We sell fixture components through dealers to the firms that build sheet-metal welding fixtures, and they keep asking for a pin clamp air cylinder: a locating pin that the panel drops onto, with a hook hidden inside that comes out and draws the panel down. Plan on 300 a year. It's a product for the better half of the market: price counts, but a stopped welding cell costs the customer more. Dealers will stock the wear parts, and a fitter must be able to change pin and hook on the fixture without opening the air side.

The panel has an 18.1 mm hole, stacks run from 0.8 to 5 mm, and we'll list a clamping stroke of 7 mm. I want at least 1,200 N of clamping force at 0.6 MPa; some plants run 1.0 MPa. Panels weigh up to 45 kg and may lean on the pin with 450 N. The jaw shouldn't hammer the sheet, and if the air fails the hook mustn't let go. Expect weld spatter and strong magnetic fields. The fixture has a guard and its own valves.

It bolts to a flat face with four M8 screws on a 30 mm square and two 6 mm dowels 30 mm apart, with the pin lying parallel to that face, 40 mm above it. Keep it within 550 mm long, 105 mm wide and 100 mm high, cables and fittings apart, and under 5.5 kg, so one person can fit it. The first 140 mm behind the panel's seat has to pass a 60 mm opening. Air lines end in G1/4 and G1/8; the controller wants 24 V signals for home and clamped, on M12 A-coded plugs.

---

**What the clamp has to withstand**

The worst clamping case is 1.0 MPa, not the working 0.6. The other case is a panel leaning on the pin with 450 N. Spatter decides much of the rest: nothing that moves the hook may depend on a light spring.

**Decisions**

1. **The pin stands still and the hook moves inside it.** A pin that rises with its hook needs fewer pieces, but it would drag a leaning panel off its seat. Here the panel lies on a fixed collar.

2. **Two air stages, one to lift and clamp, one to swing the hook.** One piston with a hook guided by a fixed track would be shorter. But its hook angle follows its height, so a hook pushed up after an air failure could fold away. With a second stage the hook can stay locked at any clamping height. The price is length and a second set of seals.

3. **The stages stand in line.** Side by side, a 75 mm head and a 56 mm body take 131 mm, against 105 allowed. In line the whole is 490 mm long. The clamp stage is in front, and the inner rod runs through its hollow rod.

4. **Clamp bore 63 mm, stroke 7.5 mm.** The half millimetre over the listed 7 makes up for the end float in the joint behind the carrier. The pull acts on the rod side. A 50 mm bore with the 25 mm rod gives 0.6 × π/4 × (50² − 25²) = 884 N, too little. At 63 mm it is 1,576 N, and 2,626 N at 1.0 MPa.

5. **Hook stage bore 40 mm, stroke 15 mm.** The hollow rod lands on a stop collar and carries the inner rod along for the first 7.5 mm; the last 7.5 mm swing the hook. The clamp stage pushes with 1,750 N against the small stage's 633 N pull, so the 7.5 mm position is firm. A 32 mm bore would push with 483 N; 40 mm gives 754 N, a reserve for a hook stuck with spatter.

6. **A cam drives the hook both ways.** A 5 mm dowel in the hook's tail runs in a slot in a fork. The ramp is 33 degrees, and the straight dwell begins after 6.7 of the 7.5 mm. As the clamp stage pulls back, the dowel runs further along the dwell, so the hook stays out.

7. **The hook is 6.7 mm thick, of through-hardened 42CrMo4.** The load acts 11 mm off the centre line. At the 9.1 mm waist, 1.0 MPa gives 2,626 × 9.8 / 93 + 2,626 / 61 = about 320 MPa. The jaw's root radius raises the peak to an estimated 530 MPa, against a yield of about 900 MPa; fatigue there has still to be worked out and tested. The moment about the pivot is 28.8 N m, which the cam dowel holds with 28.8 / 0.026 = 1,110 N.

8. **The carrier runs in two bushes in the nose.** Their centres are 116.5 mm apart, so that moment loads each with only 28.8 / 0.1165 = 247 N. A key plate stops the carrier from turning.

9. **A floating joint links carrier and hollow rod.** The rod has its own bush in the head, and three bushes on one rigid shaft would bind. The carrier's head floats by 0.5 mm to each side and 0.2 mm along the axis. Three lengths set that end float, each held to 0.05 mm, which leaves 0.05 to 0.35 mm.

10. **The pressure parts are lightly loaded.** The tube sees 1.0 × 63 / (2 × 3.5) = 9 MPa, where 6063-T6 yields at some 170 MPa. So barrels, covers and pistons are aluminium, which also lets magnetic switches read through the walls. The rods are steel; the hollow one's thread relief, 19.9 mm outside and 17 inside, sees 2,626 / 84 = 31 MPa, a tenth of C45's yield of some 300 MPa.

11. **An orifice softens the clamping stroke.** Exhaust air leaves through 2 mm in the cover's port. At about 200 m/s, counted at chamber pressure, through 3.14 mm², against 2,916 mm² of piston, the jaw closes at about 215 mm/s. The same hole slows the lift.

12. **Purge air keeps spatter out.** It enters the blow block, passes the push rod and the fork's flats, and leaves by the pin's slot. Two back-to-back seals in the large piston part it from the drive air. A hole under the nose lets dirt fall out.

**Bought parts and wiring**

Bushes, seals, O-rings, guide bands, magnet bands, bumpers, dowels and screws are bought in. So are three weld-field-immune 24 V switches, with M12 plugs on their leads: rod home, rod out and clamp down. The leads are tied to a tie rod. The body's long screws are stainless, because plain steel would draw field from the small magnet.

**Making 300 a year**

No piece earns a casting or moulding tool at this number.

- Pistons, gland, coupling and collar are turned. Seal grooves and their guiding diameters are cut in one chucking.
- Head, yoke and middle cover are milled from block.
- The small barrel is a length of extruded profile, bored and honed. Both barrels are hard anodised.
- Pin and fork are case-hardened and ground; the carrier is hardened at its front journal.
- The spatter shield is laser-cut and folded.

**Putting it together**

1. Fit seals, bands and bumpers, and screw the rods into their pistons.
2. Put the small piston and gland into the body, and screw the body to the middle cover.
3. Add tube, large piston, tie rods and head.
4. Fit thrust ring and blow block, then push rod, stop collar and fork, holding the small piston from behind. Close the body with end plug and circlip.
5. Slide the coupling onto the carrier. Run in the lock screw until it holds the carrier to one side, then back it off a turn and a half. Bolt the coupling to the block.
6. Slide on nose and yoke, and tighten the four nuts.
7. Fit hook, pivot dowel, key plate, pin and collar. Proof-test, then set the switches.

For service, the collar frees the pin. With the key plate off, an M5 screw draws the pivot dowel, and the hook comes out in front. The air side stays shut.

**Check against the brief**

- Clamping force, 1,200 N: met by area, 1,576 N before friction; to be measured.
- Stroke, 7 mm: met at the drawn sizes. With 7 mm at the piston, end float would leave the jaw only 6.65 to 6.95 mm. The piston's 7.5 mm gives the jaw at least 7.5 − 0.35 = 7.15 mm and still leaves 7.5 mm for the hook's swing, which needs 6.7. Whether the tolerances of tube, spigots, piston and bumpers stay within the 0.15 mm to spare must still be checked.
- Stacks of 0.8 to 5 mm: met. The jaw comes to within 0.1 mm of the collar and opens to at least 7.25 mm.
- Panel hole, 18.1 mm: met. The 17.96 mm pin leaves 0.14 mm of play.
- Panel weight, 45 kg: met, as long as the fixture's other rests keep the panel from tipping. Its 441 N is less than the side load below and far less than the clamping force.
- Side load, 450 N: met for a steady load. One cheek of the slotted pin alone would see 450 × 15 / 42 = 160 MPa; the core of 16MnCr5 yields at about 590 MPa. Fatigue isn't shown: the corner at the pin's foot is drawn sharp, and needs a radius and a sum with its notch factor before release.
- Length, width, height: met, 490 of 550, 92.3 of 105 and 87 of 100 mm.
- Opening, 60 mm over 140 mm: met. The key screws' heads sweep 50.3 mm, and the tie rods' ends begin 155 mm behind the seat.
- Mass, 5.5 kg: 4.9 kg estimated; to be weighed.
- Hook held without air: missed. The dwell locks it over the whole clamp stroke, but only friction then holds the inner rod, which weighs 0.53 kg with all that it carries. To be tested with the pin pointing up. The inner rod needs a catch that holds it out without air and yields to the small stage's pull. Its place, its holding force and its wear have still to be worked out; a notch for it in the rod mustn't run under a seal. The model below doesn't have this catch, and can't be released without it.
- Soft closing, spatter and weld fields: to be tested.
- Mounting, ports and plugs: met. Four M8 holes on a 30 mm square and two 6 mm dowel holes 30 mm apart, 40 mm under the pin's axis; G1/4 and G1/8; M12 A-coded.
- Home and clamped signals: provided; thresholds to be tested. The clamp switch covers an estimated 3 mm under the jaw and must slide forward for thicker stacks. It doesn't prove that a panel is there.
- Pin changed on the fixture: met, from the front. Hook: open. Its 24 mm pivot dowel comes out sideways, 56 mm behind the seat, and a 60 mm opening round the nose there would block it. The buyer must say where the opening lies.
- Price: not costed.

design.py (build123d, millimetres) builds the pieces and their assembly, and ends with product, the parts list, where each made piece names the folder of its shop programs. Its other words: bodies: what moves as one, the first standing still; joins: how the copies of a body hold; joints: a tree, each at 0 in the pose drawn; after: joints that move first; stops: copies that meet at the end of a range; followers: pushed along until they touch; cables: drawn only; order: each copy with the way it comes from, and how far; show: about six seconds of the product at work; stands: false if it is held, hung or bolted down; mounted: what a wall, door or bench holds; pushed: stays until it is moved on; part_of: the larger machine; in_place: wound, tied or threaded where it sits; yearly: how many are made in a year; spec: the ratings, loads, sizes and flows of such a product; drives: what moves each axis; tools: tool points with their payload; tolerances: datums, sizes and fits that matter, by piece. Part 1 of 2:

FILE: design.py
"""Two-stage pin clamp air cylinder: a 63 x 7.5 stage lifts the hook and clamps with it, a 40 x 15 stage swings it out of the fixed pin."""
import math

from build123d import *


# Pieces on the centre line are built along z, from their front end rearward, with y up and x to the far side.
# Outlines of turned faces are lists of (diameter, z); a groove is (diameter, from z, to z).

# ---- stages and fits
AXIS_H = 40  # centre line above the mounting face
BIG_BORE, BIG_STROKE = 63, 7.5  # half a millimetre over the listed stroke, for the end float between rod and carrier
SMALL_BORE, SMALL_STROKE = 40, 15
AIR_MPA, AIR_MAX_MPA, SPEED = 0.6, 1.0, 500  # working and highest pressure; mm/s
RUN = 0.06  # off a rod that slides in a bush, before any plating
PILOT = 0.06  # off a spigot that centres
SPIGOT = 0.1  # off a spigot that carries an O-ring
PISTON_PLAY = 0.4  # off a piston, which rides on its guide ring
GUIDE_PLAY = 0.12  # between a guide ring and its coated bore, taken off the ring's groove
SLIP = 0.05  # on a hole that slips over a dowel
PRESS = 0.02  # off a hole that keeps a dowel
BUSH_PRESS = 0.04  # on a bush's outside, s7 in an H7 seat; a sizing mandrel presses it in and leaves its bore at H7
OVERRUN = 2  # free room past each end of a stroke, as the bumpers give under pressure
EDGE = 0.5  # chamfers
PITCH = {3: 0.5, 4: 0.7, 5: 0.8, 8: 1.25, 10: 1.5}  # ISO metric coarse
TAP_DRILL = {3: 2.5, 4: 3.3, 5: 4.2, 8: 6.8, 10: 8.5}
CLEAR = {3: 3.4, 4: 4.5, 5: 5.5, 8: 8.5}
FINE, RELIEF = 1.5, 3  # pitch of the large threads, and the width of their reliefs
G14, G18 = (13.157, 1.337, 11.8), (9.728, 0.907, 8.8)  # ISO 228 G1/4 and G1/8: diameter, pitch, tap drill

# ---- lengths and stations along x; x = 0 is the yoke's front face
PIN_OUT, COLLAR_L, NOSE_L = 31, 10, 157
YOKE_L, HEAD_L, TUBE_L, COVER_L, BODY_L = 72, 50, 71, 22, 77
COUPLING_L, BLOCK_L, RING_L, RING_GAP = 20, 23, 5, 2
COLLAR_X = -NOSE_L - COLLAR_L
TIP_X = COLLAR_X - PIN_OUT
TUBE_X = YOKE_L + HEAD_L
COVER_X = TUBE_X + TUBE_L
BODY_X = COVER_X + COVER_L
RING_X = YOKE_L - RING_GAP - RING_L
BLOCK_X = RING_X - BLOCK_L
COUPLING_X = BLOCK_X - COUPLING_L
SQUARE, TIE_SQUARE, TIE_D = 75, 60, 8


def cornered(*corners):
    """An outline through (diameter, z); a corner with a third figure is chamfered by it."""
    points = []
    for k, (d, z, *cut) in enumerate(corners):
        if not cut:
            points.append((d, z))
            continue
        for d1, z1, *_ in (corners[k - 1], corners[k + 1]):
            share = cut[0] / math.hypot((d1 - d) / 2, z1 - z)
            points.append((d + (d1 - d) * share, z + (z1 - z) * share))
    return points


def shaft(*steps, front=EDGE, rear=EDGE, edge=EDGE):
    """The outline of a stepped shaft or hole from (diameter, from z, to z), its ends and outer corners chamfered; negative chamfers open a hole."""
    corners = [(steps[0][0] - 2 * front, steps[0][1]), (steps[0][0], steps[0][1] + abs(front))] if front else [steps[0][:2]]
    for (d0, _, z), (d1, _, _) in zip(steps, steps[1:]):
        cut = [min(abs(edge), abs(d1 - d0) / 4)] if edge else []
        corners += [(d0, z, *cut), (d1, z)] if (d0 - d1) * edge > 0 else [(d0, z), (d1, z, *cut)]
    d, _, z = steps[-1]
    return cornered(*corners, *([(d, z - abs(rear)), (d - 2 * rear, z)] if rear else [(d, z)]))


def hole(*steps, front=EDGE, rear=EDGE, edge=0.3):
    return shaft(*steps, front=-front, rear=-rear, edge=-edge)


def polar(r, angle):
    return r * math.cos(math.radians(angle)), r * math.sin(math.radians(angle))


def square_of(side):
    return [(x * side / 2, y * side / 2) for x, y in ((1, 1), (-1, 1), (-1, -1), (1, -1))]


def oring_groove(bore, cord, z):
    """For an O-ring that seals against a bore: squeezed by a fifth."""
    return bore - 1.6 * cord, z, z + 1.35 * cord


def undercuts(bumper, length):
    """For the beads of the bumpers in both faces of a piston."""
    floor = bumper[2] - BUMPER_PROUD
    return [(bumper[1] + 2 * BEAD_H, z, z + BEAD_W) for z in (floor - BEAD_W, length - floor)]


# ---- rods, bushes and seals
ROD_D, INNER_ROD_D = 25, 16
BUSH, SMALL_BUSH = (ROD_D, 30, 20), (INNER_ROD_D, 20, 12)  # ISO 2795: bore, outside, length
FRONT_BUSH = (ROD_D, 28, 12)  # ISO 3547, dry running
CUP, SMALL_CUP, PISTON_CUP = (ROD_D, 33, 5), (INNER_ROD_D, 22, 4), (53, BIG_BORE, 5)
CUP_ROOM = 0.3
PISTON_SEAL = (32, SMALL_BORE, 4)
WIPER, SCRAPER = (ROD_D, 35, 5), (ROD_D, 32, 4)
BUMPER, SMALL_BUMPER, BUMPER_PROUD = (36, 44, 3), (21, 29, 3), 1
BEAD_H, BEAD_W = 0.5, 0.8  # a bumper's bead snaps in under the lip of its seat
GUIDE_T = 1.5
GUIDE, SMALL_GUIDE = [(bore - GUIDE_PLAY - 2 * GUIDE_T, bore - GUIDE_PLAY, width) for bore, width in ((BIG_BORE, 6), (SMALL_BORE, 4))]
MAGNET, SMALL_MAGNET = (54, 62, 9), (31, 39, 7.5)  # rubber-bonded and split; each gives its switches 6 to 7 mT, the large one after what the steel tie rods draw off
RING_ROOM = 0.1  # a guide ring's or magnet's groove is this much wider
CORD, THIN_CORD = 2, 1.5
CIRCLIP_BORE, CIRCLIP_GROOVE, CIRCLIP_T, CIRCLIP_SLOT = 42, 44.5, 1.75, 1.85  # DIN 472 42 x 1.75

# ---- collar; it clamps the pin's flange onto a shoulder in the nose, and so stands a seam off the nose's end
NOSE_D, COLLAR_AF, COLLAR_FLAT_L, COLLAR_TURN = 45, 42, 6, 42
COLLAR_THREAD, COLLAR_THREAD_L, COLLAR_BORE, COLLAR_WALL, COLLAR_ROOM, COLLAR_SEAM = 40, 10, 18.3, 11, 32, 0.2
COLLAR_OUT = shaft((NOSE_D, 0, COLLAR_L - COLLAR_SEAM), (COLLAR_THREAD, COLLAR_L - COLLAR_SEAM, COLLAR_L + COLLAR_THREAD_L), rear=1, edge=0.3)
COLLAR_RELIEF = (COLLAR_THREAD - 1.5 * FINE, COLLAR_L - COLLAR_SEAM, COLLAR_L - COLLAR_SEAM + RELIEF)
COLLAR_IN = hole((COLLAR_BORE, 0, COLLAR_WALL), (COLLAR_ROOM, COLLAR_WALL, COLLAR_L + COLLAR_THREAD_L), front=0.3)

# ---- locating pin; it stands still, and the carrier's end works in its hollow foot
PIN_D, PIN_TIP_R, PIN_TAPER = 18, 6.5, 9
SLOT_W, SLOT_FROM = 7, 12.5
PIN_PLAY, PIN_FLANGE_D, PIN_FLANGE_T, PIN_FLANGE_PLAY = 0.04, 36, 7, 0.03
FOOT_D, FOOT_L, FOOT_BORE, FOOT_DEPTH = 31, 8, 26.5, 11
PIN_FLANGE_Z = PIN_OUT + COLLAR_L + COLLAR_THREAD_L
PIN_L = PIN_FLANGE_Z + PIN_FLANGE_T
SLOT_TO = PIN_L - FOOT_DEPTH + SLOT_W / 2  # the slot goes right through the pin, which leaves the hook a deep neck
CLOCK_ANGLE, OUTLET_ANGLE, FLANGE_NOTCH_DEPTH = 0, 270, 4.5  # two notches in the flange: one takes a dowel, the other lets dirt out
PIN_TANGENT = (2 * PIN_TIP_R * math.cos(math.radians(PIN_TAPER)), PIN_TIP_R * (1 - math.sin(math.radians(PIN_TAPER))))
PIN_FULL = PIN_TANGENT[1] + (PIN_D - PIN_PLAY - PIN_TANGENT[0]) / 2 / math.tan(math.radians(PIN_TAPER))
PIN_OUTSIDE = shaft((PIN_D - PIN_PLAY, PIN_FULL, PIN_FLANGE_Z - FOOT_L), (FOOT_D, PIN_FLANGE_Z - FOOT_L, PIN_FLANGE_Z), (PIN_FLANGE_D - PIN_FLANGE_PLAY, PIN_FLANGE_Z, PIN_L), front=0, edge=0.3)
PIN_IN = hole((FOOT_BORE, PIN_L - FOOT_DEPTH, PIN_L), front=0)

# ---- hook, drawn swung out about its pivot, and its cam; with no panel the jaw lands on the collar
PIVOT_X, PIVOT_D, PIVOT_L, PIVOT_THREAD, PIVOT_TAP = -111, 8, 24, 5, 8  # a slip fit in carrier and hook, under the key plate; an M5 screw draws it
HOOK_T, HOOK_SWING, HOOK_TAIL, HOOK_BOSS, TAIL_R = 6.7, 5, 26, 7.6, 5
JAW_GAP, JAW_TOP, JAW_L, JAW_BEVEL, JAW_ROOT, ROOT_R = 0.1, 12.8, 6.8, 2.5, 6.9, 2.1
WAIST, WAIST_L, HOOK_HEEL, HOOK_CHIN = 5.6, 5, -3.1, -1.2  # the waist eases the root: 320 MPa at the working pressure, 530 at the highest
CAM_PIN_D, CAM_PIN_L = 5, 16
JAW_AT = COLLAR_X - JAW_GAP - PIVOT_X
HOOK_NOSE = JAW_L - JAW_AT
TAIL_AT, CAM_LIFT = polar(HOOK_TAIL, HOOK_SWING / 2)
HOOK_OUTLINE = [(-HOOK_NOSE, HOOK_CHIN, 2), (JAW_AT + 1, HOOK_HEEL, 10), (0, -HOOK_BOSS, 20), (TAIL_AT + TAIL_R, -CAM_LIFT - TAIL_R, 4), (TAIL_AT + TAIL_R, TAIL_R - CAM_LIFT, 4), (0, HOOK_BOSS, 20),
                (JAW_AT + WAIST_L, WAIST, 10), (JAW_AT, JAW_ROOT, ROOT_R), (JAW_AT, JAW_TOP, 0.5), (JAW_BEVEL - HOOK_NOSE, JAW_TOP, 2), (-HOOK_NOSE, JAW_ROOT, 4)]
FORK_L, FORK_SLOT, FORK_AF, FORK_TAP, FORK_MOUTH = 55, 31, 15, 15, 0.8
CAM_HOME, CAM_W, CAM_SLOPE, CAM_BLENDS = 4, 5.4, 33, (4, 6.5)  # the larger blend is on the flank that carries the load
FORK_X = PIVOT_X + TAIL_AT - CAM_HOME
CAM_DROP = CAM_LIFT + (CAM_W - CAM_PIN_D) / 2 - 0.02  # on the dwell the play lies on the idle flank; at rest it leaves the hook inside the pin either way
CAM_FOOT = CAM_HOME - 0.2 + CAM_BLENDS[0] * math.tan(math.radians(CAM_SLOPE / 2))
CAM_CREST = CAM_FOOT + (CAM_LIFT + CAM_DROP) / math.tan(math.radians(CAM_SLOPE))
# Rest, ramp and dwell. The rest is open in front, for the hook to come out. The dwell begins after 6.7 of the 7.5 mm by which the strokes differ, so the hook stays locked with the clamp stage right out.
CAM_PATH = [(-CAM_W / 2, CAM_LIFT, 0), (CAM_FOOT, CAM_LIFT, CAM_BLENDS[0]), (CAM_CREST, -CAM_DROP, CAM_BLENDS[1]), (CAM_HOME + SMALL_STROKE + OVERRUN, -CAM_DROP, 0)]
FORK_OUT = shaft((PIN_D - RUN, 0, FORK_L))

# ---- nose and key plate
NOSE_BORE, NOSE_MOUTH, NOSE_PILOT = 26, 12, 3
NOSE_SCREW, NOSE_SCREW_L, NOSE_PCD, NOSE_TAP = 4, 16, 37.5, 12
NOSE_SCREWS = [polar(NOSE_PCD / 2, 45 + 90 * k) for k in range(4)]
DOWEL_D, DOWEL_L, DOWEL_IN, DOWEL_OUT = 3, 10, 6, 5  # pressed in, and the depth of the other hole
NOSE_DOWEL = polar(NOSE_PCD / 2, 270)
SCRAPER_Z = COLLAR_THREAD_L + PIN_FLANGE_T
FRONT_BUSH_Z = SCRAPER_Z + SCRAPER[2]
REAR_BUSH_Z = NOSE_L - NOSE_PILOT - EDGE - BUSH[2]
CLOCK_Z, CLOCK_L, CLOCK_SUNK, DIRT_D = (NOSE_MOUTH + SCRAPER_Z) / 2, 8, 0.2, 3  # the pin's dowel and the dirt outlet
NOSE_OUT = shaft((NOSE_D, 0, NOSE_L), front=0.3, rear=0.3)
NOSE_IN = hole((COLLAR_THREAD, 0, NOSE_MOUTH), (PIN_FLANGE_D, NOSE_MOUTH, SCRAPER_Z), (SCRAPER[1], SCRAPER_Z, FRONT_BUSH_Z), (FRONT_BUSH[1], FRONT_BUSH_Z, FRONT_BUSH_Z + FRONT_BUSH[2]),
               (NOSE_BORE, FRONT_BUSH_Z + FRONT_BUSH[2], REAR_BUSH_Z), (BUSH[1], REAR_BUSH_Z, NOSE_L))
NOSE_RELIEF = (COLLAR_THREAD + 0.5, NOSE_MOUTH - RELIEF, NOSE_MOUTH)
KEY_X, KEY_L, KEY_W, KEY_R, KEY_FACE = -101.5, 48, 20, 3.5, 20.5
KEY_SCREWS = [(x * 20, y * 6.5) for x in (-1, 1) for y in (-1, 1)]
KEY_T, KEY_ROOM, KEY_SCREW_L = 3.5, 0.2, 8
HATCH_L, HATCH_H = 32, 4.3  # the plate's boss fills the nose's hatch and keeps the pivot dowel in
TONGUE_L, TONGUE_W, TONGUE_H, TONGUE_PLAY = 16, 9, 6.4, 0.08  # on the boss's rear half
TONGUE_AT = (HATCH_L - TONGUE_L) / 2

# ---- yoke
WINDOW, WINDOW_FROM, PLATE_T, CHANNEL_R, YOKE_BORE = 42, 20, 10, 4, 59
CBORE = {4: (8, 4.5), 5: (9.5, 5.5)}  # diameter and depth for socket screws
YOKE_DOWELS = [(k * 24.5, k * 24.5) for k in (-1, 1)]

# ---- carrier, coupling, blow block and thrust ring
# The joint floats: the carrier's head lies between the coupling's lip and the block's pilot, with room to find its own centre in the nose.
# Every length from piston to jaw ends on a shoulder, so nothing is set or fitted by hand
DISC_D, DISC_TOP, COUPLING_AF = 52, 24, 50
SPANNER_W, SPANNER_FROM, SPANNER_DEPTH = 8, 5, 7
LOCK_SCREW, LOCK_SCREW_L, LOCK_Z, LOCK_ANGLE = 4, 16, 3.5, 202
FLOAT, END_FLOAT, CARRIER_HEAD_D, CARRIER_HEAD_T = 0.5, 0.2, 30, 7  # to each side and along the axis
FLOAT_LIMIT, FLOAT_FACE_D = 0.05, (ROD_D + CARRIER_HEAD_D) / 2  # plus or minus on each of the three lengths that set the end float, and where they are gauged
DOG_D, DOG_L, DOG_FLOOR = 2.5, 2, 10.3  # the lock screw's dog stands free in a pocket of the carrier and keeps the blow port on top
DISC_PILOT, DISC_PILOT_L, DISC_PCD, DISC_SCREW, DISC_SCREW_L, DISC_TAP = CARRIER_HEAD_D + 2 * FLOAT, 2.5, 39, 5, 25, 12
DISC_SCREWS = [polar(DISC_PCD / 2, 30 + 120 * k) for k in range(3)]
DISC_DOWEL = polar(DISC_PCD / 2, 330)
ROD_THREAD, ROD_THREAD_IN, BLOCK_BORE = 22, 8, 23
COUPLING_LIP = COUPLING_L - DISC_PILOT_L - END_FLOAT - CARRIER_HEAD_T
CARRIER_X = SCRAPER_Z - NOSE_L - OVERRUN
CARRIER_HEAD_Z = COUPLING_X + COUPLING_LIP - CARRIER_X
CARRIER_L, CARRIER_REAMED = CARRIER_HEAD_Z + CARRIER_HEAD_T, FORK_X + FORK_L + OVERRUN - CARRIER_X
CARRIER_BORE, CARRIER_RECESS = 18.5, 3.5  # the recess takes the stop collar when the rod is out
JOURNAL_L = FRONT_BUSH_Z + FRONT_BUSH[2] - NOSE_L + BIG_STROKE - CARRIER_X  # hardened outside and relieved inside
KEYWAY_L, KEYWAY_FLOOR = TONGUE_L + BIG_STROKE + 2 * OVERRUN, 10.3
KEYWAY_Z, DOG_Z = KEY_X + TONGUE_AT + BIG_STROKE / 2 - CARRIER_X, COUPLING_X + LOCK_Z - CARRIER_X
CARRIER_OUT = shaft((ROD_D - RUN, 0, CARRIER_HEAD_Z), (CARRIER_HEAD_D, CARRIER_HEAD_Z, CARRIER_L), rear=0.3, edge=0.3)
CARRIER_RELIEF = (ROD_D - 0.6, CARRIER_HEAD_Z - 2, CARRIER_HEAD_Z)  # for the grinding wheel
CARRIER_IN = hole((CARRIER_BORE, 0, JOURNAL_L + 1), (PIN_D, JOURNAL_L + 1, CARRIER_REAMED), (CARRIER_BORE, CARRIER_REAMED, CARRIER_L - CARRIER_RECESS), (BLOCK_BORE, CARRIER_L - CARRIER_RECESS, CARRIER_L), rear=0.3, edge=0)
COUPLING_OUT = shaft((DISC_D, 0, COUPLING_L))
COUPLING_IN = hole((ROD_D + 2 * FLOAT, 0, COUPLING_LIP), (DISC_PILOT, COUPLING_LIP, COUPLING_L), front=0.3, rear=0.3)
BLOCK_OUT = shaft((DISC_PILOT - PILOT, -DISC_PILOT_L, 0), (DISC_D, 0, BLOCK_L))
BLOCK_IN = hole((BLOCK_BORE, -DISC_PILOT_L, BLOCK_L - ROD_THREAD_IN), (ROD_THREAD, BLOCK_L - ROD_THREAD_IN, BLOCK_L), rear=0.3, edge=0)
BLOW_Z, BLOW_PORT = 12, (G14, 8.5, 11, 4)  # a port: thread, its depth, depth of the flat floor, passage
RING_OUT, RING_IN = shaft((DISC_D, 0, RING_L)), hole((ROD_THREAD + 0.1, 0, RING_L), front=0.2, rear=0.2)

# ---- head, tube, middle cover and tie rods
TUBE_D, SPIGOT_L = 70, 12
HEAD_PORT_Z, COVER_PORT_Z, PORT = 39, 12, (G14, 11, 14, 5)
COVER_PORT = (*PORT[:3], 2)  # its passage is an orifice that meters the clamp stroke out: the jaw meets the panel at about 200 mm/s, without a blow
DIMPLE, DIMPLE_D = (-12, 3), 2  # x and z of the proof-test mark on the cover
HEAD_CUP_Z, HEAD_BUSH_Z, HEAD_ROOM, LAND = 7, 15, 34, 0.5
MOUNT_SCREWS, MOUNT_DOWELS = [(x * 15, z) for x in (-1, 1) for z in (10, 40)], [(x * 15, HEAD_L / 2) for x in (-1, 1)]  # x and z under the head
MOUNT_D, MOUNT_TAP, MOUNT_DOWEL_D, MOUNT_DOWEL_DEPTH = 8, 13, 6, 10
HEAD_SPIGOT = shaft((BIG_BORE - SPIGOT, HEAD_L, HEAD_L + SPIGOT_L), front=0, rear=1)
HEAD_GROOVE = oring_groove(BIG_BORE, CORD, HEAD_L + 5)
HEAD_IN = hole((WIPER[1], 0, WIPER[2]), (ROD_D + LAND, WIPER[2], HEAD_BUSH_Z), (BUSH[1], HEAD_BUSH_Z, HEAD_BUSH_Z + BUSH[2]), (HEAD_ROOM, HEAD_BUSH_Z + BUSH[2], HEAD_L + SPIGOT_L))
HEAD_CUP = (CUP[1], HEAD_CUP_Z, HEAD_CUP_Z + CUP[2] + CUP_ROOM)
TUBE_OUT, TUBE_IN = shaft((TUBE_D, 0, TUBE_L), front=0.3, rear=0.3), [(BIG_BORE + 1.2, 0), (BIG_BORE, 1.6), (BIG_BORE, TUBE_L - 1.6), (BIG_BORE + 1.2, TUBE_L)]
COVER_BORE, GLAND_PILOT, GLAND_PILOT_L = 26, 30, 6
BODY_SQUARE, BODY_SCREW, BODY_SCREW_L, BODY_CBORE, BODY_TAP = 40, 5, 80, (9, 7), 11.5
COVER_SPIGOT = shaft((BIG_BORE - SPIGOT, -SPIGOT_L, 0), front=1, rear=0)
COVER_GROOVE = oring_groove(BIG_BORE, CORD, -7.5)
COVER_IN = hole((COVER_BORE, -SPIGOT_L, COVER_L - GLAND_PILOT_L - 0.2), (GLAND_PILOT, COVER_L - GLAND_PILOT_L - 0.2, COVER_L), rear=0.8)
TIE_OUT, TIE_IN, TIE_THREAD_L = 11.5, 16, 16  # out of the yoke, into the cover
TIE_L = TIE_OUT + COVER_X + TIE_IN
TIE_ROD_OUT = shaft((TIE_D, 0, TIE_L), front=0.9, rear=0.9)
NUT_AF, NUT_H, WASHER = 13, 6.8, (8.1, 14.8, 2)  # ISO 4032 M8, DIN 127 B

# ---- large piston and hollow rod
PISTON_L = TUBE_L - 2 * SPIGOT_L - BIG_STROKE - 2 * BUMPER_PROUD
PISTON_X = COVER_X - SPIGOT_L - BUMPER_PROUD - PISTON_L
RECESS = BUMPER[2] - BUMPER_PROUD
ROD_SEAT, ROD_END, ROD_BORE = 7.5, 19.5, 17  # depths in the piston of the rod's shoulder and of its end
PISTON_OUT = shaft((BIG_BORE - PISTON_PLAY, 0, PISTON_L))
PISTON_GROOVES = [(d, z, z + w) for d, z, w in ((PISTON_CUP[0], 2.5, PISTON_CUP[2] + CUP_ROOM), (GUIDE[0], 19.5, GUIDE[2] + RING_ROOM), (MAGNET[0], 9, MAGNET[2] + RING_ROOM), (PISTON_CUP[0], 29.5, PISTON_CUP[2] + CUP_ROOM))]
PISTON_IN = hole((BUMPER[1], 0, RECESS), (ROD_D, RECESS, ROD_SEAT), (ROD_THREAD, ROD_SEAT, ROD_END + RELIEF), (INNER_ROD_D + LAND, ROD_END + RELIEF, PISTON_L - RECESS), (BUMPER[1], PISTON_L - RECESS, PISTON_L), front=0.3, rear=0.3)
PISTON_ORING, PISTON_RELIEF = (ROD_D + 1.55 * CORD, 3.5, 3.5 + 1.35 * CORD), (ROD_THREAD + 0.5, ROD_END, ROD_END + RELIEF)
PISTON_INNER_CUPS = [(SMALL_CUP[1], z, z + SMALL_CUP[2] + CUP_ROOM) for z in (24, 29.8)]  # heels together: blow air in front, drive air behind
ROD_PROUD = 1  # the rod's end stands out of the block's thread, so that the stop collar lands on steel
HOLLOW_X = RING_X - ROD_THREAD_IN - ROD_PROUD
HOLLOW_STUD, HOLLOW_REAR_STUD = RING_X + RING_L - HOLLOW_X, ROD_END - ROD_SEAT
HOLLOW_L = PISTON_X + ROD_END - HOLLOW_X
HOLLOW_SHOULDER = HOLLOW_L - HOLLOW_REAR_STUD
HOLLOW_OUT = shaft((ROD_THREAD, 0, HOLLOW_STUD), (ROD_D - RUN, HOLLOW_STUD, HOLLOW_SHOULDER), (ROD_THREAD, HOLLOW_SHOULDER, HOLLOW_L), front=1, rear=1, edge=0.4)
NOTCH_W, NOTCH_DEPTH = 4, 3  # for a peg key, which reaches through the blow block
HOLLOW_RELIEFS = [(ROD_THREAD - 1.4 * FINE, z, z + RELIEF) for z in (HOLLOW_STUD - RELIEF, HOLLOW_SHOULDER)]

# ---- compact body
BODY_HALF, LOBE_R, CHANNEL_W, CHANNEL_DEPTH = 28, 7, 10, 1.5
TSLOT_AT, TSLOT_MOUTH, TSLOT_LIP, TSLOT_W, TSLOT_DEPTH = 10.5, 3.6, 1.5, 6, 4.5
BOSS_W, BOSS_H = 23, 5.5  # the rib for the ports on the far side
SPOT_D, SPOT_DEPTH = 17.2, 0.5  # ISO 1179-1 sealing face of a G1/8 port
GLAND_L, FLANGE_D, FLANGE_T, NECK_D, NECK_L, PLUG_NECK, PLUG_T, PLUG_Z = 28, 44, 3, 37, 5, 4, 6, 65
BODY_PORTS, SMALL_PORT = (GLAND_L - GLAND_PILOT_L - NECK_L / 2, PLUG_Z - PLUG_NECK / 2), (G18, 8, 10, 3)
BODY_GROOVE = (CIRCLIP_GROOVE, PLUG_Z + PLUG_T, PLUG_Z + PLUG_T + CIRCLIP_SLOT)
LEAD_IN_L, LEAD_IN_ANGLE = 1.5, 20  # ISO 3601-2, for the plug's O-ring: at the mouth, and on the unloaded flank of the circlip's groove
LEAD_IN_D = CIRCLIP_BORE + 2 * LEAD_IN_L * math.tan(math.radians(LEAD_IN_ANGLE))
MOUTH_LEAD_IN, GROOVE_LEAD_IN = [[(CIRCLIP_BORE, z - LEAD_IN_L), (LEAD_IN_D, z)] for z in (BODY_L, BODY_GROOVE[1])]
BODY_IN = hole((FLANGE_D, 0, FLANGE_T), (SMALL_BORE, FLANGE_T, PLUG_Z), (CIRCLIP_BORE, PLUG_Z, BODY_L), front=0.3, rear=0, edge=0.5)[:-1] + MOUTH_LEAD_IN


def body_outline():
    """(x, y, radius) round the profile: the port rib, then three like sides, each with a channel between two T-slots."""
    lip, floor = BODY_HALF - TSLOT_LIP, BODY_HALF - TSLOT_DEPTH
    slot = [(BODY_HALF, -TSLOT_MOUTH / 2, 0.8), (lip, -TSLOT_MOUTH / 2, 0.4), (lip, -TSLOT_W / 2, 0.4), (floor, -TSLOT_W / 2, 0.4)]
    slot += [(h, -t, r) for h, t, r in slot[::-1]]
    half = [(BODY_HALF - CHANNEL_DEPTH, CHANNEL_W / 2, 0.4), (BODY_HALF, CHANNEL_W / 2, 0.5), *((h, TSLOT_AT + t, r) for h, t, r in slot)]
    rib = [(BODY_HALF + BOSS_H, BOSS_W / 2, 2), (BODY_HALF, BOSS_W / 2, 1)]
    points = []
    for quarter, side in enumerate((rib, half, half, half)):
        for h, t, r in [*((h, -t, r) for h, t, r in side[::-1]), *side, (BODY_HALF, BODY_HALF, LOBE_R)]:
            points.append((*((h, t), (-t, h), (-h, -t), (t, -h))[quarter], r))
    return points


# ---- gland, end plug, small piston and inner rods
GLAND_X = BODY_X - GLAND_PILOT_L
GLAND_OUT = shaft((GLAND_PILOT - PILOT, 0, GLAND_PILOT_L), (FLANGE_D - 0.2, GLAND_PILOT_L, GLAND_PILOT_L + FLANGE_T), (SMALL_BORE - PILOT, GLAND_PILOT_L + FLANGE_T, GLAND_L - NECK_L), (NECK_D, GLAND_L - NECK_L, GLAND_L))
GLAND_GROOVES = [oring_groove(GLAND_PILOT, THIN_CORD, 2), oring_groove(SMALL_BORE, CORD, 15)]
GLAND_IN = hole((INNER_ROD_D + LAND, 0, GLAND_L - SMALL_BUSH[2]), (SMALL_BUSH[1], GLAND_L - SMALL_BUSH[2], GLAND_L))
GLAND_CUPS = [(SMALL_CUP[1], z, z + SMALL_CUP[2] + CUP_ROOM) for z in (2.5, 9)]
PLUG_X = BODY_X + PLUG_Z - PLUG_NECK
PLUG_OUT = shaft((NECK_D, 0, PLUG_NECK), (CIRCLIP_BORE - SPIGOT, PLUG_NECK, PLUG_NECK + PLUG_T), rear=0.2)
PLUG_GROOVE = oring_groove(CIRCLIP_BORE, CORD, PLUG_NECK + 1.5)  # wholly in the plain bore, past the lead-in
SMALL_PISTON_L = PLUG_X - GLAND_X - GLAND_L - SMALL_STROKE - 2 * BUMPER_PROUD
SMALL_PISTON_X = PLUG_X - BUMPER_PROUD - SMALL_PISTON_L
SMALL_RECESS = SMALL_BUMPER[2] - BUMPER_PROUD
PISTON_STUD, PISTON_STUD_L = 10, 17
STUD_NECK = PISTON_STUD - 1.5 * PITCH[PISTON_STUD]  # an O-ring on the neck shuts the way along the thread
STUD_CORD = 1.8  # ISO 3601-1; its seat is wide enough for the tap to pass clear
STUD_SEAT, STUD_SEAT_END = STUD_NECK + 1.6 * STUD_CORD, SMALL_RECESS + RELIEF + EDGE
STUD_THREAD_Z = STUD_SEAT_END + (STUD_SEAT - PISTON_STUD) / 2
PEG_HOLES, PEG_D, PEG_DEPTH = [(-8, 0), (8, 0)], 3, 4  # for a face spanner, which holds the rod while the end plug is out
SMALL_PISTON_OUT = shaft((SMALL_BORE - PISTON_PLAY, 0, SMALL_PISTON_L))
SMALL_PISTON_GROOVES = [(d, z, z + w) for d, z, w in ((PISTON_SEAL[0], 2.8, PISTON_SEAL[2] + CUP_ROOM), (SMALL_GUIDE[0], 16.7, SMALL_GUIDE[2] + RING_ROOM), (SMALL_MAGNET[0], 8.3, SMALL_MAGNET[2] + RING_ROOM))]
SMALL_PISTON_IN = [*hole((SMALL_BUMPER[1], 0, SMALL_RECESS), (STUD_SEAT, SMALL_RECESS, STUD_SEAT_END), front=0.3, rear=0, edge=EDGE),
                   *hole((PISTON_STUD, STUD_THREAD_Z, SMALL_PISTON_L - SMALL_RECESS), (SMALL_BUMPER[1], SMALL_PISTON_L - SMALL_RECESS, SMALL_PISTON_L), front=0, rear=0.3)]
INNER_BODY_L = SMALL_PISTON_X + SMALL_RECESS - HOLLOW_X
INNER_OUT = shaft((INNER_ROD_D - RUN, 0, INNER_BODY_L), (PISTON_STUD, INNER_BODY_L, INNER_BODY_L + PISTON_STUD_L), front=0.8, rear=1.1)
INNER_RELIEF = (STUD_NECK, INNER_BODY_L, INNER_BODY_L + RELIEF)
PUSH_D, PUSH_STUD, PUSH_STUD_L, PUSH_AF, INNER_TAP = 12, 8, 13, 10, 15
STOP_D, STOP_T = 21, 3
PUSH_X = FORK_X + FORK_L
PUSH_BODY_L = HOLLOW_X - STOP_T - PUSH_X
PUSH_FLAT = (PUSH_BODY_L - 15, PUSH_BODY_L - 3)  # clear of the blow block when the rod is out
PUSH_OUT = shaft((PUSH_STUD, -PUSH_STUD_L, 0), (PUSH_D, 0, PUSH_BODY_L), (PUSH_STUD, PUSH_BODY_L, PUSH_BODY_L + STOP_T + PUSH_STUD_L), front=0.9, rear=0.9, edge=0.3)
PUSH_RELIEFS = [(PUSH_STUD - 1.5 * PITCH[PUSH_STUD], z, z + 2.5) for z in (-2.5, PUSH_BODY_L)]
STOP_OUT, STOP_IN = shaft((STOP_D, 0, STOP_T), front=0.3, rear=0.3), hole((PUSH_STUD + 0.2, 0, STOP_T), front=0.2, rear=0.2)

# ---- switches, their holders, plugs and tie
SWITCH_L, SWITCH_W, SWITCH_H, OUTLET_D, OUTLET_L = 33, 15, 15, 8, 3
LABEL_L, LABEL_W, LABEL_R = 18, 8, 2
SWITCH_SCREWS, SWITCH_SCREW_L, SWITCH_TAP, SINK_D = (-10, 10), 10, 7, 6.72
HOME_SWITCH_X, OUT_SWITCH_X, TUBE_SWITCH_X = 267, 249.5, 156
HOLDER_T, HOLDER_WALL, HOLDER_WALL_L, TAB_AT, TAB_R = 4, 3, 18, (-20.5, -TSLOT_AT), 3.5
RIB_W, RIB_H, TAB_SCREW_L, SLOT_NUT = CHANNEL_W - 0.4, 1.2, 8, (10, TSLOT_W - 0.4, 2.7)
HOLDER_OUTLINE = [(SWITCH_L / 2, SWITCH_W / 2, 1), (-SWITCH_L / 2, SWITCH_W / 2, 1), (-SWITCH_L / 2, TAB_AT[1] + TAB_R, 2.2), (TAB_AT[0] - TAB_R, TAB_AT[1] + TAB_R, 3), (TAB_AT[0] - TAB_R, TAB_AT[1] - TAB_R, 3),
                  (-SWITCH_L / 2, TAB_AT[1] - TAB_R, 2), (-HOLDER_WALL_L / 2 - 3, -SWITCH_W / 2 - HOLDER_WALL, 3), (SWITCH_L / 2, -SWITCH_W / 2 - HOLDER_WALL, 1)]
SADDLE_TOP, SADDLE_TIP, SADDLE_FACE, SADDLE_R, TUBE_SWITCH_Y = 38, -9, -38, 5, 19
SADDLE_WALL, SADDLE_FOOT, SADDLE_UNDER, SADDLE_LIP, SADDLE_SCREW, SADDLE_SCREW_L, SADDLE_ANGLE = 4, 11, 24, -26.5, 3, 4, 65
SADDLE_SPOT_D, SADDLE_SPOT_AT = 4, 7.8  # the spot face on which the set screw's hole starts square, and its distance from the rod's axis
SADDLE_ROD, SADDLE_BORE = (-TIE_SQUARE / 2, TIE_SQUARE / 2), TIE_D + 0.1
SADDLE_JAW = SADDLE_ROD[1] + SADDLE_BORE / 2
SADDLE_OUTLINE = [(SADDLE_TIP, SADDLE_TOP, 1), (SADDLE_FACE, SADDLE_TOP, SADDLE_R), (SADDLE_FACE, SADDLE_FOOT, 0), (SADDLE_FACE + SADDLE_WALL, SADDLE_FOOT, 0), (SADDLE_FACE + SADDLE_WALL, SADDLE_UNDER, 0),
                  (SADDLE_LIP, SADDLE_UNDER, 0), (SADDLE_LIP, SADDLE_JAW, 0), (SADDLE_TIP, SADDLE_JAW, 0)]
SHIELD_T, SHIELD_BEND, SHIELD_UP, SHIELD_DOWN, SHIELD_ROOM = 0.8, 1, 15, 10, 0.2
SHIELD_H = SWITCH_H + SHIELD_ROOM + SHIELD_T
LEAD_D, PLUG_L = 5.5, 52
PLUG_GRIP, PLUG_RING, PLUG_RING_D, PLUG_THREAD_L, CAP_D = 28, 7, 14.5, 9, 15  # IEC 61076-2-101, M12 x 1, A-coded
TIE_WRAP_X, STRAP_W, STRAP_T, STRAP_HEAD = 188, 4.8, 1.3, (8, 7.9, 5.6)
STRAP_LOOP = [(*SADDLE_ROD, TIE_D / 2), (-52, 24, 4.5), (-52.5, 0, 8.5)]  # round the tie rod and the leads: y, z, radius

UP = (Align.CENTER, Align.CENTER, Align.MIN)
DOWN = (Align.CENTER, Align.CENTER, Align.MAX)


# ---- features that many pieces share
def turned(outline, mode=Mode.ADD):
    with BuildSketch(Plane.XZ) as section:
        Polygon((0, outline[0][1]), *((d / 2, z) for d, z in outline), (0, outline[-1][1]), align=None)
    revolve(section.sketch, Axis.Z, mode=mode)


def bored(outline, *grooves):
    turned(outline, Mode.SUBTRACT)
    for d, z0, z1 in grooves:
        turned([(d, z0), (d, z1)], Mode.SUBTRACT)


def grooved(*grooves, deep=8):
    for d, z0, z1 in grooves:
        with BuildSketch(Plane.XY.offset(z0)) as band:
            Circle(d / 2 + deep)
            Circle(d / 2, mode=Mode.SUBTRACT)
        extrude(band.sketch, z1 - z0, mode=Mode.SUBTRACT)


def rounded(corners, plane=Plane.XY):
    """A sketch through (x, y, corner radius)."""
    with BuildSketch() as outline:
        Polygon(*(c[:2] for c in corners), align=None)
        for r in sorted({c[2] for c in corners} - {0}):
            fillet([v for v in outline.vertices() if any(c[2] == r and math.dist(c[:2], (v.X, v.Y)) < 1e-6 for c in corners)], r)
    return plane * outline.sketch


def drilled(plane, places, d, depth):
    """Holes into the face that the plane lies on; its z points out of the piece."""
    with Locations(plane), Locations(*places):
        Cylinder(d / 2, depth, align=DOWN, mode=Mode.SUBTRACT)


def drill_depth(size, depth):
    return depth + 3 * PITCH[size]


def tapped(plane, places, size, depth):
    drilled(plane, places, size, depth)
    drilled(plane, places, TAP_DRILL[size], drill_depth(size, depth))


def countersunk(plane, places, depth):
    with Locations(plane), Locations(*places):
        Cone(0, SINK_D / 2, SINK_D / 2, align=DOWN, mode=Mode.SUBTRACT)
    drilled(plane, places, CLEAR[3], depth)


def ported(plane, place, port, to_axis):
    (d, _, core), thread, floor, passage = port
    for size, depth in ((d, thread), (core, floor), (passage, to_axis)):
        drilled(plane, [place], size, depth)
    with Locations(plane), Locations(place):
        Cone(d / 2, d / 2 + EDGE, EDGE, align=DOWN, mode=Mode.SUBTRACT)


def end(z, way=1):
    """The plane of a front (-1) or rear (1) face; places on a front face are given with flipped(...)."""
    return Plane((0, 0, z), (1, 0, 0), (0, 0, way))


def flipped(places):
    return [(x, -y) for x, y in places]


def side(angle, distance, centre=(0, 0)):
    """The plane of a face at that angle round the centre line; its x runs along the piece's z."""
    return Plane(Vector(centre) + Vector(polar(distance, angle)), (0, 0, 1), (*polar(1, angle), 0))


def flats(angles, distance, z0, z1):
    for angle in angles:
        with Locations(side(angle, distance)), Locations(((z0 + z1) / 2, 0)):
            Box(z1 - z0, SQUARE, 10, align=UP, mode=Mode.SUBTRACT)


def slotted(plane, z0, z1, width, depth):
    with BuildSketch(plane) as slot:
        with Locations(((z0 + z1) / 2, 0)):
            SlotOverall(z1 - z0, width)
    extrude(slot.sketch, -depth, mode=Mode.SUBTRACT)


def mouth_outline(middle, width, size):
    """The lead-in of a slot that opens at the front end: (z, across, corner radius)."""
    return [(z, middle + k * (width / 2 + size - z), 0) for z, k in ((-1, -1), (size, -1), (size, 1), (-1, 1))]


def block_outline(bottom):
    """The 75 square with its long edges broken, from that depth under the centre line."""
    h, c = SQUARE / 2, EDGE
    return [(x, y, 0) for x, y in ((h, h - c), (h - c, h), (c - h, h), (-h, h - c), (-h, c - bottom), (c - h, -bottom), (h - c, -bottom), (h, c - bottom))]


# ---- made pieces
def make_locating_pin():
    with BuildPart() as pin:
        with BuildSketch(Plane.XZ):
            with BuildLine():
                tip = RadiusArc((0, 0), (PIN_TANGENT[0] / 2, PIN_TANGENT[1]), -PIN_TIP_R)
                Polyline(tip @ 1, *((d / 2, z) for d, z in PIN_OUTSIDE), (0, PIN_L), (0, 0))
            make_face()
        revolve(axis=Axis.Z)
        bored(PIN_IN)
        slotted(side(90, FOOT_D / 2), SLOT_FROM, SLOT_TO, SLOT_W, FOOT_D)
        for angle in (CLOCK_ANGLE, OUTLET_ANGLE):
            with Locations(Location((0, 0, PIN_L), (0, 0, angle))):
                Box(PIN_FLANGE_D, DOWEL_D + SLIP, FLANGE_NOTCH_DEPTH, align=(Align.MIN, Align.CENTER, Align.MAX), mode=Mode.SUBTRACT)
    return pin.part


def make_hook():
    with BuildPart() as hook:
        extrude(rounded(HOOK_OUTLINE), HOOK_T, dir=(0, 0, 1))
        drilled(end(HOOK_T), [(0, 0)], PIVOT_D + SLIP, HOOK_T)
        drilled(end(HOOK_T), [(TAIL_AT, -CAM_LIFT)], CAM_PIN_D - PRESS, HOOK_T)
        chamfer([e for e in hook.edges().filter_by(GeomType.CIRCLE) if e.is_closed], 0.3)
    return hook.part


def make_cam_fork():
    top, cheek = side(90, PIN_D / 2), side(180, PIN_D / 2)
    with BuildPart() as fork:
        turned(FORK_OUT)
        flats((90, 270), FORK_AF / 2, 0, FORK_L)  # for a spanner; the blow air passes here
        slotted(top, -SLOT_W, FORK_SLOT, SLOT_W, PIN_D)
        with BuildSketch(cheek):
            with BuildLine() as path:
                FilletPolyline(*(p[:2] for p in CAM_PATH), radius=CAM_BLENDS)
            SlotArc(path.wire(), CAM_W)
        extrude(amount=-PIN_D, mode=Mode.SUBTRACT)
        for plane, middle, width in ((top, 0, SLOT_W), (cheek, CAM_LIFT, CAM_W)):
            extrude(rounded(mouth_outline(middle, width, FORK_MOUTH), plane), PIN_D, dir=-plane.z_dir, mode=Mode.SUBTRACT)
        tapped(end(FORK_L), [(0, 0)], PUSH_STUD, FORK_TAP)
    return fork.part


def make_push_rod():
    with BuildPart() as rod:
        turned(PUSH_OUT)
        grooved(*PUSH_RELIEFS)
        flats((90, 270), PUSH_AF / 2, *PUSH_FLAT)
    return rod.part


def make_stop_collar():
    with BuildPart() as collar:
        turned(STOP_OUT)
        bored(STOP_IN)
    return collar.part


def make_carrier():
    with BuildPart() as carrier:
        turned(CARRIER_OUT)
        grooved(CARRIER_RELIEF)
        bored(CARRIER_IN)
        slotted(side(180, ROD_D / 2), KEYWAY_Z - KEYWAY_L / 2, KEYWAY_Z + KEYWAY_L / 2, TONGUE_W, ROD_D / 2 - KEYWAY_FLOOR)
        drilled(side(180, ROD_D / 2), [(PIVOT_X - CARRIER_X, 0)], PIVOT_D + SLIP, ROD_D)
        drilled(side(LOCK_ANGLE, ROD_D / 2), [(DOG_Z, 0)], DOG_D + 2 * FLOAT, ROD_D / 2 - DOG_FLOOR)
    return carrier.part


def make_collar():
    with BuildPart() as collar:
        turned(COLLAR_OUT)
        grooved(COLLAR_RELIEF)
        bored(COLLAR_IN)
        flats((90, 270), COLLAR_AF / 2, 0, COLLAR_FLAT_L)
    return collar.part


def make_nose():
    middle, seat = KEY_X + NOSE_L, side(180, KEY_FACE - KEY_T)
    with BuildPart() as nose:
        turned(NOSE_OUT)
        bored(NOSE_IN, NOSE_RELIEF)
        with BuildSketch(seat):
            with Locations((middle, 0)):
                RectangleRounded(KEY_L + KEY_ROOM, KEY_W + KEY_ROOM, KEY_R)
        extrude(amount=NOSE_D / 2, mode=Mode.SUBTRACT)
        slotted(seat, middle - HATCH_L / 2, middle + HATCH_L / 2, TONGUE_W, KEY_FACE - KEY_T)
        drilled(seat, [(middle + x, y) for x, y in KEY_SCREWS], 3, KEY_FACE - KEY_T)
        drilled(side(CLOCK_ANGLE, NOSE_D / 2), [(CLOCK_Z, 0)], DOWEL_D - PRESS, NOSE_D / 2)
        drilled(side(OUTLET_ANGLE, NOSE_D / 2), [(CLOCK_Z, 0)], DIRT_D, NOSE_D / 2)
        tapped(end(NOSE_L), NOSE_SCREWS, NOSE_SCREW, NOSE_TAP)
        drilled(end(NOSE_L), [NOSE_DOWEL], DOWEL_D - PRESS, DOWEL_IN)
    return nose.part


def make_key_plate():
    with BuildPart() as plate:
        with BuildSketch():
            RectangleRounded(KEY_L, KEY_W, KEY_R)
        extrude(amount=-KEY_T)
        with BuildSketch():
            SlotOverall(HATCH_L - TONGUE_PLAY, TONGUE_W - TONGUE_PLAY)
        extrude(amount=HATCH_H)
        with BuildSketch(), Locations((TONGUE_AT, 0)):
            SlotOverall(TONGUE_L - TONGUE_PLAY, TONGUE_W - TONGUE_PLAY)
        extrude(amount=TONGUE_H)
        drilled(Plane.XY, KEY_SCREWS, CLEAR[3], KEY_T)
    return plate.part


def make_yoke():
    with BuildPart() as yoke:
        extrude(rounded(block_outline(AXIS_H)), YOKE_L)
        turned(shaft((BUSH[1] - PILOT, -NOSE_PILOT, 0), rear=0))
        with BuildSketch():  # the channels down both sides
            with Locations(*((k * (NOSE_D + WINDOW) / 2, 0) for k in (-1, 1))):
                RectangleRounded(WINDOW, WINDOW, CHANNEL_R)
        extrude(amount=YOKE_L, mode=Mode.SUBTRACT)
        drilled(end(YOKE_L), [(0, 0)], YOKE_BORE, YOKE_L - PLATE_T)
        with Locations((0, 0, WINDOW_FROM)):  # the window on top; the floor between the lower posts stays
            Box(WINDOW, SQUARE, YOKE_L, align=(Align.CENTER, Align.MIN, Align.MIN), mode=Mode.SUBTRACT)
        drilled(end(PLATE_T), [(0, 0)], NOSE_BORE, PLATE_T + NOSE_PILOT)
        drilled(end(PLATE_T), NOSE_SCREWS, CLEAR[NOSE_SCREW], PLATE_T)
        drilled(end(PLATE_T), NOSE_SCREWS, *CBORE[NOSE_SCREW])
        drilled(end(YOKE_L), square_of(TIE_SQUARE), CLEAR[TIE_D], YOKE_L)
        drilled(end(YOKE_L), YOKE_DOWELS, DOWEL_D - PRESS, DOWEL_IN)
        drilled(end(0, -1), flipped([NOSE_DOWEL]), DOWEL_D + SLIP, DOWEL_OUT)
    return yoke.part


def make_coupling():
    with BuildPart() as coupling:
        turned(COUPLING_OUT)
        bored(COUPLING_IN)
        flats((90,), DISC_TOP, 0, COUPLING_L)
        flats((0, 180), COUPLING_AF / 2, 0, COUPLING_L)
        slotted(side(90, DISC_TOP), SPANNER_FROM, COUPLING_L + SPANNER_W, SPANNER_W, SPANNER_DEPTH)  # for a hook spanner
        drilled(end(0, -1), flipped(DISC_SCREWS), CLEAR[DISC_SCREW], COUPLING_L)
        drilled(end(0, -1), flipped(DISC_SCREWS), *CBORE[DISC_SCREW])
        drilled(end(COUPLING_L), [DISC_DOWEL], DOWEL_D + SLIP, DOWEL_OUT)
        drilled(side(LOCK_ANGLE, DISC_D / 2), [(LOCK_Z, 0)], LOCK_SCREW, DISC_D / 2)
    return coupling.part


def make_blow_block():
    with BuildPart() as block:
        turned(BLOCK_OUT)
        bored(BLOCK_IN)
        flats((90,), DISC_TOP, 0, BLOCK_L)
        ported(side(90, DISC_TOP), (BLOW_Z, 0), BLOW_PORT, DISC_TOP)
        tapped(end(0, -1), flipped(DISC_SCREWS), DISC_SCREW, DISC_TAP)
        drilled(end(0, -1), flipped([DISC_DOWEL]), DOWEL_D - PRESS, DOWEL_IN)
    return block.part


def make_thrust_ring():
    with BuildPart() as ring:
        turned(RING_OUT)
        bored(RING_IN)
    return ring.part


def make_hollow_rod():
    with BuildPart() as rod:
        turned(HOLLOW_OUT)
        grooved(*HOLLOW_RELIEFS)
        bored([(ROD_BORE, 0), (ROD_BORE, HOLLOW_L)])
        Box(ROD_D, NOTCH_W, NOTCH_DEPTH, align=UP, mode=Mode.SUBTRACT)
    return rod.part


def make_head():
    with BuildPart() as head:
        extrude(rounded(block_outline(AXIS_H)), HEAD_L)
        turned(HEAD_SPIGOT)
        grooved(HEAD_GROOVE)
        bored(HEAD_IN, HEAD_CUP)
        ported(side(90, SQUARE / 2), (HEAD_PORT_Z, 0), PORT, SQUARE / 2)
        drilled(end(HEAD_L), square_of(TIE_SQUARE), CLEAR[TIE_D], HEAD_L)
        drilled(end(0, -1), flipped(YOKE_DOWELS), DOWEL_D + SLIP, DOWEL_OUT)
        tapped(side(270, AXIS_H), [(z, x) for x, z in MOUNT_SCREWS], MOUNT_D, MOUNT_TAP)
        drilled(side(270, AXIS_H), [(z, x) for x, z in MOUNT_DOWELS], MOUNT_DOWEL_D, MOUNT_DOWEL_DEPTH)
    return head.part


def make_tube():
    with BuildPart() as tube:
        turned(TUBE_OUT)
        bored(TUBE_IN)
    return tube.part


def make_middle_cover():
    with BuildPart() as cover:
        extrude(rounded(block_outline(SQUARE / 2)), COVER_L)
        turned(COVER_SPIGOT)
        grooved(COVER_GROOVE)
        bored(COVER_IN)
        ported(side(90, SQUARE / 2), (COVER_PORT_Z, 0), COVER_PORT, SQUARE / 2)
        drilled(side(90, SQUARE / 2), [DIMPLE[::-1]], DIMPLE_D, 1)
        drilled(end(COVER_L), square_of(TIE_SQUARE), TIE_D, COVER_L)
        tapped(end(COVER_L), square_of(BODY_SQUARE), BODY_SCREW, BODY_TAP)
    return cover.part


def make_tie_rod():
    with BuildPart() as rod:
        turned(TIE_ROD_OUT)
    return rod.part


def make_large_piston():
    with BuildPart() as piston:
        turned(PISTON_OUT)
        grooved(*PISTON_GROOVES)
        bored(PISTON_IN, PISTON_ORING, PISTON_RELIEF, *PISTON_INNER_CUPS, *undercuts(BUMPER, PISTON_L))
    return piston.part


def make_small_piston():
    with BuildPart() as piston:
        turned(SMALL_PISTON_OUT)
        grooved(*SMALL_PISTON_GROOVES)
        bored(SMALL_PISTON_IN, *undercuts(SMALL_BUMPER, SMALL_PISTON_L))
        drilled(end(SMALL_PISTON_L - SMALL_RECESS), PEG_HOLES, PEG_D, PEG_DEPTH)
    return piston.part


def make_piston_rod():
    with BuildPart() as rod:
        turned(INNER_OUT)
        grooved(INNER_RELIEF)
        tapped(end(0, -1), [(0, 0)], PUSH_STUD, INNER_TAP)
    return rod.part


def make_gland():
    with BuildPart() as gland:
        turned(GLAND_OUT)
        grooved(*GLAND_GROOVES)
        bored(GLAND_IN, *GLAND_CUPS)
    return gland.part

def make_end_plug():
    with BuildPart() as plug:
        turned(PLUG_OUT)
        grooved(PLUG_GROOVE)
    return plug.part


def make_body():
    """Tumbled before it is honed, which breaks the cut ends' edges by 0.2 and rounds those of the lead-ins."""
    with BuildPart() as body:
        extrude(rounded(body_outline()), BODY_L)
        bored(BODY_IN, BODY_GROOVE)
        bored(GROOVE_LEAD_IN)
        drilled(end(BODY_L), square_of(BODY_SQUARE), CLEAR[BODY_SCREW], BODY_L)
        drilled(end(BODY_L), square_of(BODY_SQUARE), *BODY_CBORE)
        for z in BODY_PORTS:
            drilled(side(0, BODY_HALF + BOSS_H), [(z, 0)], SPOT_D, SPOT_DEPTH)
            ported(side(0, BODY_HALF + BOSS_H - SPOT_DEPTH), (z, 0), SMALL_PORT, BODY_HALF)
    return body.part


def make_switch_holder():
    with BuildPart() as holder:
        extrude(rounded(HOLDER_OUTLINE), HOLDER_T)
        with Locations((0, -(SWITCH_W + HOLDER_WALL) / 2, HOLDER_T)):
            Box(HOLDER_WALL_L, HOLDER_WALL, SWITCH_H, align=UP)
        Box(SWITCH_L, RIB_W, RIB_H, align=DOWN)  # runs in the body's channel
        drilled(end(HOLDER_T), [TAB_AT], CLEAR[3], HOLDER_T)
        countersunk(end(-RIB_H, -1), [(x, 0) for x in SWITCH_SCREWS], HOLDER_T + RIB_H)
    return holder.part


def make_slot_nut():
    with BuildPart() as nut:
        Box(*SLOT_NUT, align=DOWN)
        drilled(Plane.XY, [(0, 0)], 3, SLOT_NUT[2])
    return nut.part


def make_rod_saddle():
    """Hooks onto a tie rod from the side, its tongue over the tube; the set screw shuts the hook."""
    spot = side(SADDLE_ANGLE, SADDLE_SPOT_AT, SADDLE_ROD)
    with BuildPart() as saddle:
        extrude(rounded(SADDLE_OUTLINE), SWITCH_L)
        drilled(end(SWITCH_L), [SADDLE_ROD], SADDLE_BORE, SWITCH_L)
        with Locations(SADDLE_ROD):
            Box(SADDLE_BORE, SADDLE_BORE, SWITCH_L, align=(Align.MIN, Align.CENTER, Align.MIN), mode=Mode.SUBTRACT)
        countersunk(side(0, SADDLE_FACE + SADDLE_WALL), [(SWITCH_L / 2 + z, -TUBE_SWITCH_Y) for z in SWITCH_SCREWS], SADDLE_WALL)
        with BuildSketch(spot), Locations((SWITCH_L / 2, 0)):
            Circle(SADDLE_SPOT_D / 2)
        extrude(amount=SADDLE_SPOT_D, mode=Mode.SUBTRACT)
        drilled(spot, [(SWITCH_L / 2, 0)], SADDLE_SCREW, SADDLE_SPOT_AT)
    return saddle.part


def make_spatter_shield():
    """Built like the switch: x along it, z out of its base, which lies on z = 0."""
    t = SHIELD_T
    with BuildPart() as shield:
        outline = [(-SWITCH_W / 2, 0, 0), (-SWITCH_W / 2, -t, 0), (SHIELD_UP, -t, SHIELD_BEND + t), (SHIELD_UP, SHIELD_H, SHIELD_BEND + t), (-SHIELD_DOWN, SHIELD_H, 0),
                   (-SHIELD_DOWN, SHIELD_H - t, 0), (SHIELD_UP - t, SHIELD_H - t, SHIELD_BEND), (SHIELD_UP - t, 0, SHIELD_BEND)]
        extrude(rounded(outline, Plane.YZ), SWITCH_L / 2, both=True)
        with BuildSketch(Plane.XY.offset(SHIELD_H)):
            RectangleRounded(LABEL_L, LABEL_W, LABEL_R)
        extrude(amount=-t, mode=Mode.SUBTRACT)
        drilled(Plane.XY, [(x, 0) for x in SWITCH_SCREWS], CLEAR[3], t)
    return shield.part


# ---- bought pieces
def key_socket(z, key, depth):
    with BuildSketch(Plane.XY.offset(z)) as socket:
        RegularPolygon(key / 2, 6, major_radius=False)
    extrude(socket.sketch, -depth, mode=Mode.SUBTRACT)


def make_cap_screw(d, length):
    head, key = {3: (5.5, 2.5), 4: (7, 3), 5: (8.5, 4)}[d]  # ISO 4762
    with BuildPart() as screw:
        turned(shaft((d, -length, 0), (head, 0, d), front=0.12 * d, rear=0.1 * d, edge=0))
        key_socket(d, key, 0.55 * d)
    return screw.part


def make_countersunk_screw():
    with BuildPart() as screw:  # ISO 10642 M3
        turned([(2.4, -SWITCH_SCREW_L), (3, 0.3 - SWITCH_SCREW_L), (3, (3 - SINK_D) / 2), (SINK_D, 0)])
        key_socket(0, 2, 1.3)
    return screw.part


def make_set_screw(d, length):
    with BuildPart() as screw:  # ISO 4026
        turned(shaft((d, -length, 0), front=0.12 * d, rear=0))
        key_socket(0, d / 2, 2)
    return screw.part


def make_dog_screw():
    with BuildPart() as screw:  # ISO 4028
        turned(shaft((DOG_D, -LOCK_SCREW_L, DOG_L - LOCK_SCREW_L), (LOCK_SCREW, DOG_L - LOCK_SCREW_L, 0), front=0.2, rear=0.3))
        key_socket(0, LOCK_SCREW / 2, 2)
    return screw.part


def make_nut():
    with BuildPart() as nut:
        with BuildSketch():
            RegularPolygon(NUT_AF / 2, 6, major_radius=False)
        extrude(amount=NUT_H)
        turned(shaft((NUT_AF + 2.8, 0, NUT_H), front=1.4, rear=1.4), Mode.INTERSECT)
        drilled(end(NUT_H), [(0, 0)], TIE_D, NUT_H)
    return nut.part


def make_spring_washer():
    bore, outside, thick = WASHER
    with BuildPart() as washer:
        Cylinder(outside / 2, thick, align=UP)
        drilled(end(thick), [(0, 0)], bore, thick)
        with Locations(Location((outside / 2, 0, thick / 2), (30, 0, 0))):  # the slanting split
            Box(outside / 2, 0.5, 4 * thick, mode=Mode.SUBTRACT)
    return washer.part


def make_dowel(d, length):
    with BuildPart() as dowel:
        turned(shaft((d, 0, length), front=0.1 * d, rear=0.1 * d))
    return dowel.part


def make_pull_dowel():
    with BuildPart() as dowel:  # ISO 8735
        turned(shaft((PIVOT_D, 0, PIVOT_L), front=0.8, rear=0.8))
        tapped(end(PIVOT_L), [(0, 0)], PIVOT_THREAD, PIVOT_TAP)
    return dowel.part


def make_ring(size, edge=0.0, split=0.0, over=0.0):
    """A bush, magnet or guide ring: bore, outside, length."""
    bore, outside, length = size
    with BuildPart() as ring:
        turned(shaft((outside + over, 0, length), front=edge, rear=edge))
        bored(hole((bore, 0, length), front=edge, rear=edge))
        if split:
            with Locations(Location((0, outside / 2, length / 2), (0, 30, 0))):
                Box(split, outside / 2, 3 * length, mode=Mode.SUBTRACT)
    return ring.part


def make_seal(size, section):
    """A moulded ring, drawn in its free shape; its section is given in shares of its width and length."""
    bore, outside, length = size
    with BuildPart() as seal:
        with BuildSketch(Plane.XZ):
            Polygon(*((bore / 2 + u * (outside - bore) / 2, v * length) for u, v in section), align=None)
        revolve(axis=Axis.Z)
    return seal.part


U_CUP = [(0.5, 0.55), (0.3, 1), (0.1, 1), (-0.08, 0.82), (0.05, 0.4), (0.05, 0), (0.95, 0), (0.95, 0.4), (1.08, 0.82), (0.9, 1), (0.7, 1)]  # the lips open to +z
TWO_WAY = [(-0.08, 0.2), (0.1, 0.05), (0.5, 0.2), (0.9, 0.05), (1.08, 0.3), (0.96, 0.5), (1.08, 0.7), (0.9, 0.95), (0.5, 0.8), (0.1, 0.95), (-0.08, 0.8)]
WIPING = [(-0.03, 0), (0.2, 0), (0.45, 0.4), (0.65, 0), (1.02, 0), (1.02, 1), (0.2, 1), (0.2, 0.55)]  # the lip points to -z


def make_oring(bore, cord):
    with BuildPart() as oring:
        Torus((bore + cord) / 2, cord / 2)
    return oring.part


def make_bumper(size):
    bore, outside, thick = size
    with BuildPart() as bumper:
        Cylinder(outside / 2, thick, align=UP)
        Cylinder(outside / 2 + BEAD_H, BEAD_W, align=UP)
        drilled(end(thick), [(0, 0)], bore, thick)
        with Locations((0, 0, thick)), PolarLocations(outside / 2, 4):  # notches let the air spread over the piston
            Box(outside / 2, 5, 0.8, align=DOWN, mode=Mode.SUBTRACT)
    return bumper.part
